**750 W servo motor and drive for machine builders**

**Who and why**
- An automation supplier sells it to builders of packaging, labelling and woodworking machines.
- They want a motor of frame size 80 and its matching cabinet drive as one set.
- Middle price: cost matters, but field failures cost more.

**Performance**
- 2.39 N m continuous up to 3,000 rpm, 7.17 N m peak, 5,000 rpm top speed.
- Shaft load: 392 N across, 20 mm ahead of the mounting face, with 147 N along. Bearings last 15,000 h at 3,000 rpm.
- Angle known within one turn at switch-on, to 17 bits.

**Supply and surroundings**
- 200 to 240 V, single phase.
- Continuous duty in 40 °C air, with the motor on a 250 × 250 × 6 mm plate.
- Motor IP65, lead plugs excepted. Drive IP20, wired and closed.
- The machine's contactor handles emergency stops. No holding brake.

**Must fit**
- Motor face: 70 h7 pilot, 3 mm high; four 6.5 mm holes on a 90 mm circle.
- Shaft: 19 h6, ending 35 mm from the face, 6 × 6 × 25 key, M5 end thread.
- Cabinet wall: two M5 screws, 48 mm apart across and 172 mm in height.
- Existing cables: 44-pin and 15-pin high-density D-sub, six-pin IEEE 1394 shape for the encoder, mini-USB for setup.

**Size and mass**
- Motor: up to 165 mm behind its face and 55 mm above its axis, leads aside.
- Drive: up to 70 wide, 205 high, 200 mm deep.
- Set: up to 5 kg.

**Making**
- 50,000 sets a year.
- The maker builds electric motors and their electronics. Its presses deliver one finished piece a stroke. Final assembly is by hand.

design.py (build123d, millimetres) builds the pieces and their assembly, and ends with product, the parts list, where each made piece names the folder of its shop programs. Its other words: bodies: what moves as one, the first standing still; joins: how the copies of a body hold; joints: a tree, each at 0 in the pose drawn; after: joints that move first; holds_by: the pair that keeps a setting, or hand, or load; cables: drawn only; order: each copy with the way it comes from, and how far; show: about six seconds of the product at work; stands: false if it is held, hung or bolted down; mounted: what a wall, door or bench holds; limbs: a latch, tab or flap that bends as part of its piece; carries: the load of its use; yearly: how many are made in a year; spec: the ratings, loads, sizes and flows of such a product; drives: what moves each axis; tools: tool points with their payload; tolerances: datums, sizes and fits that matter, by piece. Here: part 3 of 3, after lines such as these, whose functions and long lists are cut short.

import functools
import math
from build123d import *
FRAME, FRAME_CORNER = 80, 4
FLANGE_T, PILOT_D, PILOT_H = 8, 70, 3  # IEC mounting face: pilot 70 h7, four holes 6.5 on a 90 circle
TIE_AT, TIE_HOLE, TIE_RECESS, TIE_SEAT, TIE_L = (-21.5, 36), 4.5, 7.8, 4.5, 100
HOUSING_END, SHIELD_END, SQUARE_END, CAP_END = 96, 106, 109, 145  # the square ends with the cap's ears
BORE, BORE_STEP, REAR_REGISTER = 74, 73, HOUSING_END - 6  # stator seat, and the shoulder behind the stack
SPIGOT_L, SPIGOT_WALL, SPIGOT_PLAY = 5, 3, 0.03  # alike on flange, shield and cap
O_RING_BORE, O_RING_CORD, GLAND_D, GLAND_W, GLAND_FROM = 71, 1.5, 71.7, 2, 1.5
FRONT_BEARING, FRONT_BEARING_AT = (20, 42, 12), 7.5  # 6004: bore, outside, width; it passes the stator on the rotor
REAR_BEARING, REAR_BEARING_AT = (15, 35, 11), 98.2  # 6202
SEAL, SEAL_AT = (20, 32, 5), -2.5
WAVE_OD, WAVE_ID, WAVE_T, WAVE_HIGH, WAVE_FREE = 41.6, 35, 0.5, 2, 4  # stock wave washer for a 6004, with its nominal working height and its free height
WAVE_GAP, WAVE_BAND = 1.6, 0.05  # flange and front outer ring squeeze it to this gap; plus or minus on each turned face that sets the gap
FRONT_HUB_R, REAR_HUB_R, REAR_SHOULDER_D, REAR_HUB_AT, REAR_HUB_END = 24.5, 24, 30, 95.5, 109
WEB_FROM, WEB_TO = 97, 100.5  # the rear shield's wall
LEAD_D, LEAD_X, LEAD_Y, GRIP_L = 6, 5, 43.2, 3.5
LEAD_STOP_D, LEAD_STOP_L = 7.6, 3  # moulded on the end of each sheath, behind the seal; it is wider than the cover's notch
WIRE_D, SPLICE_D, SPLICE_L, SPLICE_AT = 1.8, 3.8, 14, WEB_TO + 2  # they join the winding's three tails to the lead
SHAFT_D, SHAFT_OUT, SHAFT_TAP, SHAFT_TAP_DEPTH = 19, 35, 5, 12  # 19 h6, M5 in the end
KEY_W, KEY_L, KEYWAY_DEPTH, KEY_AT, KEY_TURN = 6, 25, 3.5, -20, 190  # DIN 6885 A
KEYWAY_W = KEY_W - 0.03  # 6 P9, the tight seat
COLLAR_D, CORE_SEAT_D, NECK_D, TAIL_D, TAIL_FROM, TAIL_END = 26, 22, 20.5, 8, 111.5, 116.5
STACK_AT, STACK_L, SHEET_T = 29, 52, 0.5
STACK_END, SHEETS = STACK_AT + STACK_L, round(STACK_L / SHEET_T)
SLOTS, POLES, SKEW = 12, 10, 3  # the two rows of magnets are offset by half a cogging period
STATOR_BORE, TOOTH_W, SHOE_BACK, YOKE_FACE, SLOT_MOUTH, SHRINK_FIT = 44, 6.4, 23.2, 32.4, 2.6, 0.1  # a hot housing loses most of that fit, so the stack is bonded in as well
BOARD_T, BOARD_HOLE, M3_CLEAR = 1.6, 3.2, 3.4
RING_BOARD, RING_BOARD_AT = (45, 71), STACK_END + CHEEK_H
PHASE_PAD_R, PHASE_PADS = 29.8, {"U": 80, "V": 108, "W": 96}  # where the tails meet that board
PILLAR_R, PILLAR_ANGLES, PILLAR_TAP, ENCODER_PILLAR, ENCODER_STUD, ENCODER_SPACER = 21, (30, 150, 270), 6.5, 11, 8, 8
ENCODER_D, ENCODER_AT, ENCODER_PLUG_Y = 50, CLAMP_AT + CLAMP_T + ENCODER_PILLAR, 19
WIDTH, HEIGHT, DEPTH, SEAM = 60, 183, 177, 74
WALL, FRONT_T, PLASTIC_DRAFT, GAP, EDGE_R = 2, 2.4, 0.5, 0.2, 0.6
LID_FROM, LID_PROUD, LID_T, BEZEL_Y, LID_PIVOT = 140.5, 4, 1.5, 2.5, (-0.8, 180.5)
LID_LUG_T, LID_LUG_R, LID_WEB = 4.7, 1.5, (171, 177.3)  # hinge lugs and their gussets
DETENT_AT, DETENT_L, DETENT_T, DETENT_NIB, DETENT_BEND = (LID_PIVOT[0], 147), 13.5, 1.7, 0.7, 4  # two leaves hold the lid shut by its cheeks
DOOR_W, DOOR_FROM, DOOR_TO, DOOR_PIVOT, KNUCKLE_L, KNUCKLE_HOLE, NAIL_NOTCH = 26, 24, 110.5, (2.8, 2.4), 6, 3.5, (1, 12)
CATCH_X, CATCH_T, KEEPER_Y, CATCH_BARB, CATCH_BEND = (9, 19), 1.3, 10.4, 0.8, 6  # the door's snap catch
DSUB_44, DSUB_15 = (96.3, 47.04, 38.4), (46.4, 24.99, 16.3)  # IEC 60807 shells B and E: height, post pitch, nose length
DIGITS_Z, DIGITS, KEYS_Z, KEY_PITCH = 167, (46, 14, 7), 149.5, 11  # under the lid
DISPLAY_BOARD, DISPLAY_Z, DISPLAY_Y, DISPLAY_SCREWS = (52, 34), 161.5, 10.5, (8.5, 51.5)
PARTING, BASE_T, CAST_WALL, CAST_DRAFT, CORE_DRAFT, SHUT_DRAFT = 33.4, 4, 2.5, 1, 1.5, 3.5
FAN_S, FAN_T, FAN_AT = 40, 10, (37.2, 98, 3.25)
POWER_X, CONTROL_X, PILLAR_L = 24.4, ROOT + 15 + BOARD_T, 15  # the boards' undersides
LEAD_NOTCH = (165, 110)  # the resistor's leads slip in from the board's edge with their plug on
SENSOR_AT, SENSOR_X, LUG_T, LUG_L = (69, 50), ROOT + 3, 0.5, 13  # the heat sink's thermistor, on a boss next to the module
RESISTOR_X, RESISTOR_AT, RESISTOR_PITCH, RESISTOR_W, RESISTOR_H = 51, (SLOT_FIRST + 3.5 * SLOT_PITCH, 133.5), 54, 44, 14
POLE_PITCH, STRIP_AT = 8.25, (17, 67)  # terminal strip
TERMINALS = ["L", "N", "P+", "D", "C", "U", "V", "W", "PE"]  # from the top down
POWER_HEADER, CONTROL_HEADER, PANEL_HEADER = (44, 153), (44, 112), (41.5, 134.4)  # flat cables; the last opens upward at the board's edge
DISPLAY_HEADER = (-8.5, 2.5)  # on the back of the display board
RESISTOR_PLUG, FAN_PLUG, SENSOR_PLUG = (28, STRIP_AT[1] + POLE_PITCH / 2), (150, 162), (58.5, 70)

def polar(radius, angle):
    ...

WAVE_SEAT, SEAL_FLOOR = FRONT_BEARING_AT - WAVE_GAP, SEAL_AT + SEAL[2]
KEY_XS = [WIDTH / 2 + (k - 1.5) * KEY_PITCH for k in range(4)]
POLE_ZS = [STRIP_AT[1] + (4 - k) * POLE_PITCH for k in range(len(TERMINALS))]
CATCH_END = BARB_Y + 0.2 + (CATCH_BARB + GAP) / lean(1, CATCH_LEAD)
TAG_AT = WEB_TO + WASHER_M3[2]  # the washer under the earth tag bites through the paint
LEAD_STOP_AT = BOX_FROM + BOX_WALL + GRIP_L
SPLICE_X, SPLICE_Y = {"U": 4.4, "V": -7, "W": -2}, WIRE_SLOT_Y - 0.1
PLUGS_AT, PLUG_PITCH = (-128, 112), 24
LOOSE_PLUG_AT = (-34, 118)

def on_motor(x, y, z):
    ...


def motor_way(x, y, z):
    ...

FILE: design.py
# ======================================================================= product
BACK, FRONT, ABOVE, LEFT, RIGHT = motor_way(0, 0, 1), motor_way(0, 0, -1), [0, 0, 1], [-1, 0, 0], [1, 0, 0]
BEFORE, BEHIND = [0, -1, 0], [0, 1, 0]


def copies(name, count, first=1):
    return [f"{name}-{k}" for k in range(first, first + count)]


def made(name, material, finish, **more):
    return {name: {"folder": name.lower().replace(" ", "_"), "material": material, "finish": finish, **more}}


def bought(name, sold_as, material, finish, grams, **more):
    return {name: {"bought": sold_as, "material": material, "finish": finish, "grams": grams, **more}}


def thread(male, d, pitch, start, end):
    return {"male": male, "d": d, "pitch": pitch, "from": list(start), "to": list(end)}


def pillar_threads(length, stud):
    return [thread(True, 3, 0.5, (0, 0, 0), (0, 0, -stud)), thread(False, 3, 0.5, (0, 0, length), (0, 0, length - min(6, length - 1)))]


def post_threads(pitch):
    return [thread(False, 3, 0.5, (0, s * pitch / 2, 0), (0, s * pitch / 2, -6)) for s in (-1, 1)]


def put(names, way=None, travel=30, **more):
    step = {"put": [names] if isinstance(names, str) else names, **more}
    return {**step, "from": way, "travel": travel} if way else step


def cable(d, finish, *points):
    """Through the points, each with the direction of the line between its neighbours unless it is given."""
    spots = [Vector(p[0] if len(p) == 2 else p) for p in points]
    ways = [Vector(p[1]) if len(p) == 2 else spots[min(k + 1, len(spots) - 1)] - spots[max(k - 1, 0)] for k, p in enumerate(points)]
    return {"d": d, "finish": finish, "through": [["frame", list(spot), [round(v, 3) for v in way.normalized()]] for spot, way in zip(spots, ways)]}


def in_motor(*points):
    return [(on_motor(*p[0]), motor_way(*p[1])) if len(p) == 2 else on_motor(*p) for p in points]


def spigot_fits(face, way, **more):
    """In its JS7 register a spigot has 0.005 to 0.055 of play, and its O-ring is squeezed by 20 to 24 %."""
    return [{"at": [(BORE - SPIGOT_PLAY) / 2, 0, face + way * GLAND_FROM / 2], "size": "js6", **more},
            {"at": [GLAND_D / 2, 0, face + way * (GLAND_FROM + GLAND_W / 2)], "size": "h9"}]


def terminal(name):
    return POWER_X - BOARD_T - 14, STRIP_AT[0] - 6.5, POLE_ZS[TERMINALS.index(name)]


PHASES = {"U": "#7a4a26 plastic", "V": "black plastic", "W": "#2050b0 plastic", "PE": "#9ab520 plastic"}
ENCODER_CORES = {-1.5: "red plastic", -0.5: "black plastic", 0.5: "white plastic", 1.5: "#2050b0 plastic"}  # 5 V, ground and the RS-485 pair
CORE_AT = {"U": (1.3, 0), "V": (-1.3, 0), "W": (0, -1.3), "PE": (0, 1.3)}  # in the power lead
DETENT_X, DETENT_ROOT = LID_T + GAP + DETENT_T / 2, DETENT_AT[1] + DETENT_L - LID_LUG_R - 0.1
DETENTS = {"left detent": DETENT_BEND, "right detent": DETENT_BEND}
LEAD_END, SPLIT_AT = LEAD_STOP_AT + LEAD_STOP_L, (-14, 58, 14)
POWER_PLUG, SIGNAL_PLUG = (*PLUGS_AT, 4.9), (PLUGS_AT[0] - PLUG_PITCH, PLUGS_AT[1], 7)
STATOR_SHEETS, ROTOR_SHEETS = copies("Stator lamination", SHEETS), copies("Rotor lamination", SHEETS)
INSULATORS, COILS, LINERS, MAGNETS = copies("Tooth insulator", 2 * SLOTS), copies("Stator coil", SLOTS), copies("Slot liner", SLOTS), copies("Rotor magnet", 2 * POLES)
SEPARATORS, PACKS = copies("Phase separator", SLOTS), {"front pack": ROTOR_SHEETS[:SHEETS // 2], "rear pack": ROTOR_SHEETS[SHEETS // 2:]}
UNDER_POWER_BOARD = ["Power module-1", "Rectifier-1", "Bus capacitor-1", "Bus capacitor-2", "Drive bus header-1"]
ON_POWER_BOARD = ["Terminal strip-1", "Flyback transformer-1", "Resistor socket-1", "Fan socket-1"]
ON_CONTROL_BOARD = ["Signal socket insert-1", "Bus socket insert-1", "Encoder socket shell-1", "Serial socket-1", "Drive bus header-2", "Panel header-1", "Sensor socket-1"]
BRAKING_RESISTOR = "aluminium-cased braking resistor 50 ohm, 100 W on a heat sink, with built-in thermal fuse 216 C, 450 V DC"

product = {
    "name": "AC servo motor 750 W with servo drive",
    "yearly": 50000,
    "pieces": {
        **made("Front flange", "aluminium A380", "aluminium", inside="black paint"),  # painted black all over; the lathe then bares its face and seats
        **made("Housing", "aluminium 6063-T6", "#1a1a1c anodised aluminium"),
        **made("Rear shield", "aluminium A380", "black paint"),
        **made("Encoder cap", "aluminium A380", "black paint"),
        **made("Lead cover", "PA6-GF30 V0", "black plastic"),
        **made("Lead seal", "rubber NBR", "black rubber"),
        **made("Rating plate", "PET", "#b9b9c0 plastic"),
        **made("Stator lamination", "electrical steel M400-50A", "dark steel"),
        **made("Tooth insulator", "PBT-GF30 V0", "#e6e0cf plastic"),
        **made("Coil board", "FR4", "green plastic"),
        **made("Shaft", "steel C45", "bright steel"),
        **made("Balance ring", "brass C260", "brass"),
        **made("Rotor lamination", "electrical steel M400-50A", "dark steel"),
        **made("Bearing plate", "steel DC01", "zinc steel"),
        **made("Encoder hub", "brass C360", "brass"),
        **made("Encoder board", "FR4", "green plastic"),
        **made("Encoder shield", "steel DC01", "zinc steel"),
        **made("Chassis", "aluminium A380", "#a5a29b aluminium"),
        **made("Front shell", "PC-ABS V0", "#5c6373 plastic"),
        **made("Side cover", "PC-ABS V0", "#5c6373 plastic"),
        **made("Terminal door", "PC-ABS V0", "#5c6373 plastic"),
        **made("Display lid", "PC", "#0e0e10 plastic"),  # not opaque but smoked, so that the lit digits show through it
        **made("Insulating sheet", "PC V0", "black plastic"),
        **made("Power board", "FR4", "green plastic"),
        **made("Control board", "FR4", "green plastic"),
        **made("Display board", "FR4", "green plastic"),
        **bought("Stator coil", "enamelled copper winding wire 0.67 mm, class F, 42 turns", "copper", "copper", 18.4),
        **bought("Slot liner", "aramid paper slot liner 0.2 x 57", "aramid paper", "#eadfb8 plastic", 0.4),
        **bought("Phase separator", "aramid paper slot closure 0.2 x 66, folded", "aramid paper", "#eadfb8 plastic", 0.3),
        **bought("Phase splice", "insulated crimp butt splice, 0.5 to 1 mm2, 600 V", "pa6", "red plastic", 0.4),
        **bought("Lead stop", "strain-relief collar, PVC, moulded on a lead of 6 mm", "pvc", "black plastic", 0.07),

        **bought("Rotor magnet", "arc magnet NdFeB N42SH, R18 x 3.2 x 26, 32.5 deg, nickel plated", "neodymium", "nickel", 5.4),
        **bought("Magnet wrap", "glass banding tape 0.25 mm, resin-impregnated", "glass tape", "#c9b36a plastic", 3.1),
        **{f"{end} bearing {race} ring": {"bought": f"BEARING {size}"} for end, size in (("Front", 6004), ("Rear", 6202)) for race in ("inner", "outer")},
        **bought("Wave washer", f"wave spring washer for bearing 6004, {WAVE_OD} x {WAVE_ID} x {WAVE_T}, 75 N at {WAVE_HIGH} mm, {WAVE_FREE} mm free, 38 N/mm",
                 "spring steel", "bright steel", 1.56, flexible=True),  # in its gap it preloads both bearings with 91 N
        **bought("Shaft seal", "rotary shaft seal 20 x 32 x 5, type A, FKM", "rubber", "black rubber", 6),
        **bought("Key", "parallel key DIN6885 A 6 x 6 x 25, steel C45", "steel C45", "bright steel", 6.7),
        **bought("Circlip", "shaft circlip DIN 471 15 x 1, groove 14.3 x 1.1", "spring steel", "blackened spring steel", 0.7),
        "O-ring": {"bought": f"ORING {O_RING_BORE}x{O_RING_CORD}"},
        "Encoder magnet": {"bought": "MAGNET 6x2.5"},  # magnetised across its diameter
        "Tie screw": {"bought": f"ISO4762 M4x{TIE_L}", "finish": "blackened steel"},
        "Cap screw, thread lock": {"bought": "ISO10642 M2.5x8", "finish": "blackened steel"},
        "Lead cover screw, thread lock": {"bought": "ISO4762 M2.5x8", "finish": "blackened steel"},
        "Hub set screw, thread lock": {"bought": "ISO4026 M3x4"},
        "Encoder screw, thread lock": {"bought": "ISO7045 M3x14"},
        "Case screw": {"bought": "ISO10642 M2.5x8", "finish": "zinc steel"},
        "Earth screw": {"bought": "ISO7045 M4x6", "finish": "nickel"},
        "Module screw": {"bought": "ISO7045 M3x10"},
        "Rectifier screw": {"bought": "ISO7045 M3x8"},
        "Display screw": {"bought": "TAPPING 2.9x8"},
        **{name: {"bought": "ISO7045 M3x6"} for name in ("Motor earth screw", "Resistor screw", "Sensor screw", "Board screw")},
        **bought("Encoder pillar, thread lock", f"brass pillar M3, {ENCODER_PILLAR} long, with stud of {ENCODER_STUD}", "brass", "brass", 2.6,
                 threads=pillar_threads(ENCODER_PILLAR, ENCODER_STUD)),
        **bought("Board pillar", "brass pillar M3, 15 long, with stud of 4", "brass", "brass", 3.2, threads=pillar_threads(PILLAR_L, BASE_T)),
        **bought("Jack post", "D-sub jack post M3, 4.8 across flats", "brass", "nickel", 0.9, threads=pillar_threads(5.4, 5)),
        **bought("Encoder spacer", "round spacer M3 x 8, bore 3.2, outside 6, brass", "brass", "brass", 1.4),
        **bought("Earth lock washer", "serrated lock washer DIN 6798 A 3.2", "spring steel", "zinc steel", 0.06),
        **bought("Earth screw lock washer", "serrated lock washer DIN 6798 A 4.3", "spring steel", "nickel", 0.13),
        **bought("Earth tag", "solder tag M3, straight", "brass, tinned", "tinned", 0.1),
        **bought("Encoder board socket", "keyed connector JST GH, 4 poles, right angle, with plug", "pa6", "natural white nylon", 0.3),
        **bought("Motor power plug", "keyed plug 4 poles, 4.2 pitch, 600 V 13 A", "pa6", "natural white nylon", 4),
        **bought("Power cable socket", "keyed cable socket 4 poles, 4.2 pitch, 600 V 13 A", "pa6", "natural white nylon", 4),
        **bought("Motor encoder plug", "keyed plug 9 poles, 4.2 pitch", "pa6", "natural white nylon", 6),
        **bought("Encoder cable socket", "keyed cable socket 9 poles, 4.2 pitch", "pa6", "natural white nylon", 6),
        **bought("Encoder cable plug", "IEEE 1394 cable plug, 6 poles", "pa6", "black plastic", 12),
        **bought("Braking resistor case", BRAKING_RESISTOR, "aluminium", "aluminium", 29),
        **bought("Braking resistor element", BRAKING_RESISTOR, "ceramic", "white ceramic", 40),
        **bought("Heat sink sensor", "NTC thermistor 10k, B 3950, in a ring lug M3, with leads", "brass, tinned", "tinned", 0.6),
        **bought("Sensor socket", "keyed connector JST PH, 2 poles, right angle, with plug", "pa6", "natural white nylon", 0.25),
        **bought("Fan frame", "axial fan 40 x 40 x 10, 5 V, 11 m3/h", "pbt, glass-filled", "black plastic", 9.9),
        **bought("Fan rotor", "axial fan 40 x 40 x 10, 5 V, 11 m3/h", "pbt, glass-filled", "dark grey plastic", 6.8),
        **bought("Terminal strip", "barrier terminal strip, 9 poles, 8.25 pitch, right angle, 300 V 20 A", "pa6", "black plastic", 32),
        **bought("Power module", "IGBT power module STGIPS20K60, 600 V 18 A, 40 A in pulses, SDIP-25L", "epoxy", "black plastic", 13),
        **bought("Rectifier", "bridge rectifier GBU8K, 800 V 8 A", "epoxy", "black plastic", 4),
        **bought("Bus capacitor", "snap-in electrolytic capacitor 560 uF 400 V 105 C, 35 x 30, ripple 2 A at 105 C and 4 A at 60 C", "aluminium", "#1c2440 plastic", 44),
        **bought("Flyback transformer", "flyback transformer EF20, 10 W, 132 kHz, 0.9 mH, wound 80 : 20 : 3, triple-insulated secondaries, tested at 4 kV", "ferrite", "#d9b526 plastic", 15),
        **bought("Resistor socket", "keyed connector JST VH, 3 ways, 10 A, with plug", "pa6", "natural white nylon", 2),
        **bought("Fan socket", "keyed connector JST XH, 2 poles, with plug", "pa6", "natural white nylon", 0.5),
        **bought("Drive bus header", "keyed box header 2 x 10, 2.54 pitch, with flat cable plug", "pbt", "black plastic", 4),
        **bought("Display header", "keyed box header 2 x 5, 2.54 pitch, with flat cable plug", "pbt", "black plastic", 2.5),
        **bought("Panel header", "keyed box header 2 x 5, 2.54 pitch, right angle, with flat cable plug", "pbt", "black plastic", 2.5),
        **bought("Signal socket shell", "D-sub socket HD44, right angle", "steel", "nickel", 6),
        **bought("Signal socket insert", "D-sub socket HD44, right angle", "pbt", "black plastic", 12, threads=post_threads(DSUB_44[1])),
        **bought("Bus socket shell", "D-sub socket HD15, right angle", "steel", "nickel", 3),
        **bought("Bus socket insert", "D-sub socket HD15, right angle", "pbt", "black plastic", 6, threads=post_threads(DSUB_15[1])),
        **bought("Encoder socket shell", "IEEE 1394 socket, 6 poles, upright", "steel", "nickel", 2),
        **bought("Encoder socket insert", "IEEE 1394 socket, 6 poles, upright", "pbt", "black plastic", 1),
        **bought("Serial socket", "mini-USB B socket, right angle", "steel", "dark steel", 0.8),
        **bought("Digits", "LED display, five digits of 9 mm, red, common cathode", "epoxy", "#401010 plastic", 5),
        **bought("Key switch", "tact key switch, 6 square, 9.5 high, 1.6 N", "pa6", "black plastic", 0.25),
        **bought("Key button", "tact key switch, 6 square, 9.5 high, 1.6 N", "pom", "grey plastic", 0.09),
    },
    "bodies": {
        "frame": ["Housing-1"],
        "rotor": ["Shaft-1", "Key-1", *copies("Balance ring", 2), *ROTOR_SHEETS, *MAGNETS, "Magnet wrap-1", "Front bearing inner ring-1", "Rear bearing inner ring-1",
                  "Circlip-1", "Encoder hub-1", "Hub set screw, thread lock-1", "Encoder magnet-1"],
        "lid": ["Display lid-1"],
        "door": ["Terminal door-1"],
        "fan": ["Fan rotor-1"],
        **{f"key {k}": [f"Key button-{k}"] for k in range(1, 5)},
    },
    "joins": [
        # The sheets have a bonding varnish and are baked into one stack, which is not pressed but shrunk into the heated housing
        *[[sheet, "Housing-1", "press"] for sheet in STATOR_SHEETS],
        [STATOR_SHEETS[-1], "Housing-1", "glue"],  # class F epoxy, spread on the whole stack and its shoulder, cures in the housing's heat
        *[[part, STATOR_SHEETS[0], "glue"] for part in INSULATORS[:SLOTS] + LINERS],  # the glue is the winding's varnish, which bonds them to the whole stack
        *[[part, STATOR_SHEETS[-1], "glue"] for part in INSULATORS[SLOTS:]],
        *[[coil_copy, cap, "tie"] for coil_copy, cap in zip(COILS, INSULATORS)],
        *[[separator_copy, liner_copy, "glue"] for separator_copy, liner_copy in zip(SEPARATORS, LINERS)],
        *[["Coil board-1", cap, "glue"] for cap in INSULATORS[:SLOTS]],  # it sits on their pegs, is soldered to the coils' ends and varnished with them
        # Rings and sheets go on a knurl, the sheets baked into two packs. The bearings are drawn at their nominal sizes, and are tight by their tolerances alone
        *[[part, "Shaft-1", "press"] for part in [*ROTOR_SHEETS, *copies("Balance ring", 2), "Key-1", "Front bearing inner ring-1", "Rear bearing inner ring-1"]],
        *[[part, f"Balance ring-{k // POLES + 1}", "glue"] for k, part in enumerate(MAGNETS)],  # each is bedded in epoxy on the core's sheets as well as against this ring
        *[["Magnet wrap-1", part, "glue"] for part in MAGNETS],
        ["Display lid-1", "Front shell-1", "snap"],  # lid and door are not fast to the shell: only their pivots snap in, one after the other
        ["Terminal door-1", "Front shell-1", "snap"],
        ["Circlip-1", "Shaft-1", "snap"],
        ["Encoder magnet-1", "Encoder hub-1", "glue"],
        ["Shaft seal-1", "Front flange-1", "press"],  # its rubber case is 0.2 larger than it is drawn
        ["Rating plate-1", "Housing-1", "glue"],  # rating plate and insulating sheet are self-adhesive
        ["Encoder board socket-1", "Encoder board-1", "solder"],
        ["Insulating sheet-1", "Chassis-1", "glue"],
        # A bead of silicone steadies the capacitors too; module, rectifier and resistor lie on the chassis in thermal grease. Neither is drawn
        *[[part, "Power board-1", "solder"] for part in UNDER_POWER_BOARD + ON_POWER_BOARD],
        *[[part, "Control board-1", "solder"] for part in ON_CONTROL_BOARD],
        *[[part, "Display board-1", "solder"] for part in ["Digits-1", "Display header-1", *copies("Key switch", 4)]],
    ],
    "joints": [
        {"name": "shaft", "type": "hinge", "on": "frame", "moves": "rotor", "at": on_motor(0, 0, FRONT_BEARING_AT + FRONT_BEARING[2] / 2), "axis": FRONT},
        {"name": "lid", "type": "hinge", "on": "frame", "moves": "lid", "at": [WIDTH / 2, *LID_PIVOT], "axis": LEFT, "range": [0, 184],
         "after": DETENTS, "holds_by": ["Display lid-1", "Front shell-1"]},  # open, it rests past its centre
        {"name": "door", "type": "hinge", "on": "frame", "moves": "door", "at": [*DOOR_PIVOT, STRIP_AT[1]], "axis": [0, 0, -1], "range": [0, 203],
         "after": {"catch": CATCH_BEND}, "holds_by": ["Terminal door-1", "Front shell-1"]},
        {"name": "fan", "type": "hinge", "on": "frame", "moves": "fan", "at": list(FAN_AT), "axis": ABOVE},  # it has a motor of its own, and runs whenever the drive is on
        *[{"name": f"key {k}", "type": "slide", "on": "frame", "moves": f"key {k}", "at": [x, DISPLAY_Y - 9.5, KEYS_Z], "axis": BEHIND, "range": [0, 0.25]} for k, x in enumerate(KEY_XS, 1)],
    ],
    "limbs": [
        {"name": "catch", "of": "Terminal door-1", "box": [[CATCH_X[0] - 1, WALL + 0.1, DOOR_TO - 3], [CATCH_X[1] + 1, CATCH_END + 1, DOOR_TO + 1]],
         "at": [CATCH_X[0], WALL + 0.1, DOOR_TO - GAP - CATCH_T / 2], "axis": LEFT, "range": [0, CATCH_BEND]},
        *[{"name": name, "of": "Front shell-1", "box": [[x - 2, -LID_PROUD, DETENT_AT[1] - 3], [x + 2, BEZEL_Y - 1, DETENT_ROOT]],
           "at": [x, DETENT_AT[0], DETENT_ROOT], "axis": axis, "range": [0, DETENT_BEND]} for name, x, axis in zip(DETENTS, (DETENT_X, WIDTH - DETENT_X), (BEFORE, BEHIND))],
    ],
    # With the magnets at 100 C the motor gives 2.5 N m at 4 A and 7.25 N m at 12 A.
    "drives": [{"joint": "shaft", "by": ["Stator coil-1", "Rotor magnet-1"], "rated": 2.39, "peak": 7.17, "speed": 5000 * 6, "brake": False}],
    "tools": [{"on": "Shaft-1", "at": on_motor(0, 0, KEY_AT), "payload_kg": 40}],  # the shaft carries no payload: this is its rated radial load, 392 N
    # Supply rails and what they feed:
    # - Mains, 200 to 240 V, 7 A, at terminals L and N, through the fuse to the rectifier. Mains and earth come by the machine's own wiring, whose stop button opens a contactor.
    # - Bus, 310 V, 12 A at peak, on two capacitors (3.3 A of ripple each): the power module drives the motor's U, V and W (4 A, 12 A at peak) by the power cable,
    #   4 x 0.75 mm2, and the braking transistor the 50 ohm resistor (7.6 A in pulses) by its two leads. There is no holding brake.
    #   A bleeder takes the bus under 60 V in 4 minutes, and keeps the power and charge lamp behind the door alight meanwhile.
    # - 24 V, 0.42 A on the safe side, from a flyback on the bus, for the two converters. A third winding of its transformer gives the controller the bus voltage.
    # - 5 V, 1.5 A, stepped down from that: inrush relay, fan (its leads), and by the flat cables the control board (3.3 V) and the display.
    # - 3.3 V on the safe side: the Hall sensors in U and V (30 A either way), and the heat sink's thermistor (its leads), which trips the drive at 90 C.
    # - 15 V, 68 mA on the live side, isolated, and 5 V from that: gate drivers, the short-circuit trip at 27 A, and the lamp.
    # - The encoder takes 5 V and answers on RS-485 by the encoder cable, whose plug lies beside the drive, ready for the front socket.
    # The cores are drawn only where they leave their sheath, each phase's as one line with the winding's tail that it is spliced to, and the encoder cable's screen is left out
    "cables": [
        cable(LEAD_D, "black rubber", *in_motor(((-LEAD_X, LEAD_Y, LEAD_END), (0, 0, -1)), ((-LEAD_X, LEAD_Y, SQUARE_END), (0, 0, -1)), (-1, 48.5, 81), (8, 52.5, 62), (27, 56, 49), (58, 52, 44),
                                                (88, 46, 51), (106, 42, 68), (104, 42, 90), (86, 31, 108), (70, 5, 128), (60, -24, 152)), (POWER_PLUG, BEHIND)),
        cable(LEAD_D, "black rubber", *in_motor(((LEAD_X, LEAD_Y, LEAD_END), (0, 0, -1)), ((LEAD_X, LEAD_Y, SQUARE_END), (0, 0, -1)), (15, 44.5, 87), (35, 46, 71), (63, 49, 60),
                                                (92, 43, 62), (114, 37, 78), (113, 37, 100), (98, 26, 117), (87, 2, 135), (81, -23, 157)), (SIGNAL_PLUG, BEHIND)),
        *[cable(WIRE_D, PHASES[phase], *in_motor(((CORE_AT[phase][0] - LEAD_X, CORE_AT[phase][1] + LEAD_Y, LEAD_END), (0, 0, 1)), ((0.4 * x - 3.5, 36.5, 130), (x / 20, -1, 0)),
                                                 ((0.6 * x - 2.5, SPLICE_Y, LEAD_END), (x / 20 + 0.1, 0, -1)), *[((x, SPLICE_Y, z), (0, 0, -1)) for z in (SPLICE_AT + SPLICE_L, SPLICE_AT, WEB_FROM + 1)],
                                                 (*polar(PHASE_PAD_R, PHASE_PADS[phase]), RING_BOARD_AT + BOARD_T))) for phase, x in SPLICE_X.items()],
        cable(WIRE_D, PHASES["PE"], *in_motor(((-LEAD_X, LEAD_Y + CORE_AT["PE"][1], LEAD_END), (0, 0, 1)), ((-5.5, 36, 132.3), (-0.15, -1, 0)), ((-11.5, 28.3, 129), (-1, -0.4, -0.7)),
                                              ((-21.5, 21.7, 119), (-0.7, -0.7, -0.9)), ((-28.1, 10.5, TAG_AT + 0.3), (0, 0, -1)))),
        *[cable(0.9, finish, *in_motor(((LEAD_X + x, LEAD_Y, LEAD_END), (0, 0, 1)), ((4.5 + x, LEAD_Y - 4.5, 128), (-0.2, -1, 0)),
                                       ((1 + x, ENCODER_PLUG_Y + 5, 127), (0, -1, 0)))) for x, finish in ENCODER_CORES.items()],
        cable(LEAD_D, "black rubber", ((POWER_PLUG[0], POWER_PLUG[1] + 44, POWER_PLUG[2]), BEHIND), ((-98, 186, 3), RIGHT), ((-50, 186, 3), RIGHT), ((SPLIT_AT[0], 150, 3), BEFORE),
              ((SPLIT_AT[0], 100, 3), BEFORE), (SPLIT_AT, (0, -1, 0.6))),
        *[cable(WIRE_D, finish, (SPLIT_AT, (0, -1, 0.6)), ((-7, 22, terminal(phase)[2] - 2), (0.1, -1, 0.3)), ((2, *terminal(phase)[1:]), RIGHT), (terminal(phase), RIGHT)) for phase, finish in PHASES.items()],
        cable(WIRE_D, "red plastic", (terminal("P+"), LEFT), ((4, terminal("D")[1], terminal("D")[2] + POLE_PITCH / 2), (0, 0, -1)), (terminal("D"), RIGHT)),  # this link selects the inner resistor
        cable(LEAD_D, "black rubber", ((SIGNAL_PLUG[0], SIGNAL_PLUG[1] + 44, SIGNAL_PLUG[2]), BEHIND), ((-112, 198, 3), RIGHT), ((-72, 190, 9.5), (1, -0.6, 0)), ((-40, 156, 7), (0.4, -1, -0.1)), ((*LOOSE_PLUG_AT, 5.5), BEFORE)),
        cable(1, "grey plastic", ((POWER_X + 11, *POWER_HEADER), RIGHT), ((40, POWER_HEADER[0], 148), (0, 0, -1)), ((39.4, 44, 134), (0, 0, -1)), ((36, 44, 120), (0, 0, -1)), ((CONTROL_X - BOARD_T - 11, *CONTROL_HEADER), RIGHT)),
        # The display's cable is 160 long and lies folded above the control board, so that it is plugged in while the shell is still off.
        cable(1, "grey plastic", ((CONTROL_X - BOARD_T - 4.5, PANEL_HEADER[0], PANEL_HEADER[1] + 11), ABOVE), ((48, 35, 152), BEFORE), ((48, 23, 152), BEFORE), ((48, 17.5, 157.5), ABOVE), ((48, 23, 163), BEHIND),
              ((48, 63, 164), BEHIND), ((48, 69, 170), ABOVE), ((48, 63, 176), BEFORE), ((44, 40, 176.5), (-0.4, -1, 0)), ((28, 29, 175.5), (-1, -0.1, -0.3)), ((20, 28.5, 168.5), (0, 0, -1)),
              ((WIDTH / 2 + DISPLAY_HEADER[0], DISPLAY_Y + BOARD_T + 11, DISPLAY_Z + DISPLAY_HEADER[1]), BEFORE)),
        *[cable(2, "white plastic", ((RESISTOR_X - 5.5, RESISTOR_AT[0] + side * 5, RESISTOR_AT[1] - 22.5), (0, 0, -1)), ((36, 157, 104 + side), (-0.6, 1, 0)), ((POWER_X, LEAD_NOTCH[0], LEAD_NOTCH[1] + side), LEFT),
                ((14, 164 + side, 102), (-0.4, -0.3, -1)), ((10, 150, 90 + side), (0, -1, -0.6)), ((7, 110, 76 + side), BEFORE), ((5, 42, RESISTOR_PLUG[1] + side * 3), BEFORE),
                ((POWER_X - BOARD_T - 11, RESISTOR_PLUG[0], RESISTOR_PLUG[1] + side * 3.6), RIGHT)) for side in (-1.1, 1.1)],
        *[cable(1.2, finish, ((FAN_AT[0] - FAN_S / 2, FAN_AT[1] + side, 12.6), LEFT), ((10, FAN_AT[1] + 6 + side, 26), (0, 0.1, 1)), ((10, 107 + side, 150), ABOVE), ((8, 138, 163 - side), BEHIND),
                ((POWER_X - BOARD_T - 9.5, FAN_PLUG[0] + side, FAN_PLUG[1]), RIGHT)) for side, finish in ((-0.7, "red plastic"), (0.7, "black plastic"))],
        *[cable(0.8, "black plastic", ((SENSOR_X + 1.8, SENSOR_AT[0] + side / 2, SENSOR_AT[1] + LUG_L), ABOVE), ((42.5, 70.5 + side / 2, 78), ABOVE), ((46.5, 71, 83 - side / 2), RIGHT), ((50, 71.5, 77), (0, 0, -1)),
                ((CONTROL_X - BOARD_T - 2.4, SENSOR_PLUG[0] + 8.2, SENSOR_PLUG[1] + side), BEFORE)) for side in (-1, 1)],
    ],
    # Cables have no steps of their own. The winding's three tails are soldered to the coil board, and pass the rear shield's slot as it goes on. The leads are drawn through their seal
    # as far as their stops, and are spliced to the tails through the cap's window before the cap is pushed home. In the drive the control board takes the bus cable and the sensor's plug
    # before it is screwed down, and the display's cable from above before the shell slides on
    "order": [
        {"group": "stator", "steps": [
            put(STATOR_SHEETS[0]), *[put(sheet, FRONT, 5) for sheet in STATOR_SHEETS[1:]],
            put(LINERS, FRONT, 60), put(INSULATORS[:SLOTS], BACK, 10), put(INSULATORS[SLOTS:], FRONT, 10),
            put(COILS, in_place="wound"), put(SEPARATORS, FRONT, 70), put("Coil board-1", BACK, 10)]},
        *[{"group": name, "steps": [put(sheets[0]), *[put(sheet, way, 5) for sheet in sheets[1:]]]} for (name, sheets), way in zip(PACKS.items(), (BACK, FRONT))],
        {"group": "rear shield", "steps": [
            put("Rear shield-1"), put(["Rear bearing inner ring-1", "Rear bearing outer ring-1"], BACK, 15), put("O-ring-2", FRONT, 10),
            put("Earth lock washer-1", BACK, 15), put("Earth tag-1", BACK, 15), put("Motor earth screw-1", BACK, 15)]},
        {"group": "hub", "steps": [put("Encoder hub-1"), put("Encoder magnet-1", BACK, 10)]},
        {"group": "rotor", "steps": [
            put("Shaft-1"), put("Balance ring-1", BACK, 95), put("@front pack", BACK, 95), put(MAGNETS[:POLES], BACK, 30), put("@rear pack", BACK, 65), put(MAGNETS[POLES:], BACK, 30),
            put("Balance ring-2", BACK, 40), put("Magnet wrap-1", in_place="wound"), put(["Front bearing inner ring-1", "Front bearing outer ring-1"], FRONT, 60),
            put("@rear shield", BACK, 30), put("Circlip-1", BACK, 15), put("Bearing plate-1", BACK, 15),
            put("@hub", BACK, 15), put("Hub set screw, thread lock-1", motor_way(*polar(1, KEY_TURN + 90), 0), 8), put(copies("Encoder pillar, thread lock", 3), BACK, 15)]},
        {"group": "flange", "steps": [put("Front flange-1"), put("O-ring-1", BACK, 15), put("Wave washer-1", BACK, 25)]},
        {"group": "encoder board", "steps": [put("Encoder board-1"), put("Encoder board socket-1", BACK, 10)]},
        {"group": "cap", "steps": [put("Encoder cap-1"), put("O-ring-3", FRONT, 10)]},
        {"group": "leads", "steps": [put("Lead seal-1"), put(copies("Lead stop", 2), BACK, 5)]},
        # The rotor has both its bearings and the rear shield when it goes in. A mandrel in the shaft's end thread leads it through the stator, and holds it on the axis until the flange is on.
        put("Housing-1"), put("@stator", FRONT, 90), put("@rotor", BACK, 135), put("@flange", FRONT, 65), put(copies("Tie screw", 4), FRONT, 110), put("Shaft seal-1", FRONT, 45),
        put("@encoder board", BACK, 10), put(copies("Encoder spacer", 3), BACK, 10), put("Encoder shield-1", BACK, 25), put(copies("Encoder screw, thread lock", 3), BACK, 20),
        put(copies("Phase splice", 3), BACK, 35), put("@cap", BACK, 40), put(copies("Cap screw, thread lock", 4), BACK, 45),
        put("@leads", ABOVE, 15), put("Lead cover-1", ABOVE, 15), put(copies("Lead cover screw, thread lock", 4), ABOVE, 20), put("Rating plate-1", ABOVE, 10),
        put("Key-1", motor_way(*polar(1, KEY_TURN + 90), 0), 10),
        {"group": "power board", "steps": [put("Power board-1"), put(ON_POWER_BOARD, LEFT, 10), put(UNDER_POWER_BOARD, RIGHT, 10)]},
        {"group": "control board", "steps": [
            put("Control board-1"), put(["Signal socket insert-1", "Signal socket shell-1"], LEFT, 15), put(["Bus socket insert-1", "Bus socket shell-1"], LEFT, 15),
            put(["Encoder socket shell-1", "Encoder socket insert-1"], LEFT, 15), put(ON_CONTROL_BOARD[3:], LEFT, 15), put(copies("Jack post", 4), BEFORE, 15)]},
        {"group": "display", "steps": [
            put("Display board-1"), put("Digits-1", BEFORE, 10), *[put([f"Key switch-{k}", f"Key button-{k}"], BEFORE, 10) for k in range(1, 5)], put("Display header-1", BEHIND, 10)]},
        {"group": "shell", "steps": [
            put("Front shell-1"), put("@display", BEHIND, 80), put(copies("Display screw", 2), BEHIND, 75), put("Display lid-1", BEFORE, 10), put("Terminal door-1", BEFORE, 20)]},
        {"group": "drive", "steps": [
            put("Chassis-1"), put(["Braking resistor case-1", "Braking resistor element-1"], LEFT, 55), put(copies("Resistor screw", 2), LEFT, 60), put(["Fan frame-1", "Fan rotor-1"], LEFT, 60),
            put("Insulating sheet-1", LEFT, 35), put("@power board", LEFT, 60), put("Earth lock washer-2", LEFT, 30), put(copies("Board screw", 6), LEFT, 35),
            put([*copies("Module screw", 2), "Rectifier screw-1"], LEFT, 40),
            put("Heat sink sensor-1", RIGHT, 25), put("Sensor screw-1", RIGHT, 25), put(copies("Board pillar", 4), RIGHT, 30), put("@control board", RIGHT, 25), put(copies("Board screw", 4, 7), RIGHT, 15),
            put("Side cover-1", LEFT, 35), put("@shell", BEFORE, 80), put(copies("Case screw", 4), LEFT, 10), put("Case screw-5", RIGHT, 10),
            put(copies("Earth screw lock washer", 2), BEFORE, 10), put(copies("Earth screw", 2), BEFORE, 10)]},
        put("@drive", ABOVE, 100),
        put(["Motor power plug-1", "Motor encoder plug-1", "Encoder cable plug-1"], ABOVE, 20), put(["Power cable socket-1", "Encoder cable socket-1"], BEHIND, 15),
    ],
    "show": [
        {"move": {"catch": CATCH_BEND, **DETENTS}, "seconds": 0.1},
        {"move": {"lid": 184, "door": 110}, "seconds": 0.9},
        {"move": {"door": 0}, "seconds": 0.6},
        {"move": {"catch": 0, "key 4": 0.25}, "seconds": 0.1},
        {"move": {"key 4": 0, "shaft": 180, "fan": 720}, "seconds": 0.7},
        {"move": {"shaft": 90, "fan": 1440}, "seconds": 0.5},
        {"move": {"shaft": 1440, "fan": 3600}, "seconds": 2.4, "steady": True},
        {"move": {"lid": 0}, "seconds": 0.7},
        {"move": dict.fromkeys(DETENTS, 0), "seconds": 0.1},
    ],
    "carries": [{"on": ["Shaft-1"], "newtons": 392}],
    "tolerances": {
        "Shaft": {"general": "ISO 2768-mK", "datums": [[COLLAR_D / 2 - 1.5, 0, FRONT_BEARING_AT + FRONT_BEARING[2]], [FRONT_BEARING[0] / 2, 0, FRONT_BEARING_AT + 7]],
                  "features": [{"at": [SHAFT_D / 2, 0, KEY_AT], "size": "h6", "position": 0.02}, {"at": [NECK_D / 2 - 1.5, 0, REAR_BEARING_AT], "place": WAVE_BAND},
                               {"at": [0, SHAFT_D / 2 - 2, KEY_AT + (KEY_L - KEYWAY_W) / 2], "d": KEYWAY_W, "size": [-0.012, 0.018]},  # the keyway's width, 6 P9: 5.958 to 5.988
                               {"at": [FRONT_BEARING[0] / 2, 0, FRONT_BEARING_AT + 7], "size": [0, 0.011], "ra": 0.4},  # k5, which starts at +0.002
                               {"at": [REAR_BEARING[0] / 2, 0, REAR_BEARING_AT + 5], "size": [0, 0.009], "position": 0.02, "ra": 0.4}]},  # k5, which starts at +0.001
        "Front flange": {"general": "ISO 2768-mK", "datums": [[0, FRAME / 2 - 2, 0], [PILOT_D / 2, 0, -1]],
                         "features": [{"at": [PILOT_D / 2, 0, -1], "size": "h7"}, {"at": [SEAL[1] / 2, 0, 0], "size": "H8"}, *spigot_fits(FLANGE_T, 1, position=0.04),
                                      {"at": [WAVE_ID / 2, 0, WAVE_SEAT], "place": WAVE_BAND}, {"at": [0, FRAME / 2 - 2, FLANGE_T], "place": WAVE_BAND},
                                      {"at": [FRONT_BEARING[1] / 2, 0, FRONT_BEARING_AT + 7], "size": "H7", "position": 0.04, "ra": 0.8}]},
        "Housing": {"general": "ISO 2768-mK", "datums": [[FRAME / 2 - 1.5, 0, FLANGE_T], [BORE / 2, 0, STACK_AT]],
                    "features": [{"at": [BORE / 2, 0, STACK_AT], "size": "JS7"}, {"at": [BORE / 2, 0, HOUSING_END - 3], "size": "JS7", "position": 0.04},
                                 {"at": [FRAME / 2 - 1.5, 0, HOUSING_END], "place": WAVE_BAND}]},
        "Stator lamination": {"features": [{"at": [(BORE + SHRINK_FIT) / 2, 0, SHEET_T / 2], "size": [-0.045, 0.045]}]},
        "Rear shield": {"general": "ISO 2768-mK", "datums": [[0, FRAME / 2 - 1.5, HOUSING_END], spigot_fits(HOUSING_END, -1)[0]["at"]],
                        "features": [*spigot_fits(HOUSING_END, -1), {"at": [BORE / 2, 0, SHIELD_END - 3], "size": "JS7"}, {"at": [REAR_SHOULDER_D / 2 + 1, 0, REAR_BEARING_AT], "place": WAVE_BAND},
                                     {"at": [REAR_BEARING[1] / 2, 0, REAR_BEARING_AT + 5], "size": "H7", "position": 0.04, "ra": 0.8}]},
        "Encoder cap": {"general": "ISO 2768-mK", "datums": [[0, FRAME / 2 - 1.5, SHIELD_END], spigot_fits(SHIELD_END, -1)[0]["at"]], "features": spigot_fits(SHIELD_END, -1)},
    },
    "stands": False,
    "mounted": ["Front flange-1", "Chassis-1"],  # in use the motor is bolted to its machine, the drive to a cabinet wall
    "spec": {
        "grams": 4100,
        "volts": 230, "watts": 750, "ambient": 40, "rpm": 5000,  # 750 W is what the shaft gives; the mains give about 900
        "hot": {"Braking resistor element-1": 120},  # an estimate: it heats only while the motor brakes
        "mates": [["Front flange-1", "PCD 90"]],
        "loads": [{"joint": "shaft", "newton_metres": 7.17}, {"on": "Shaft-1", "newtons": 147, "way": BACK, "at": on_motor(0, 0, -SHAFT_OUT)}],
    },
}
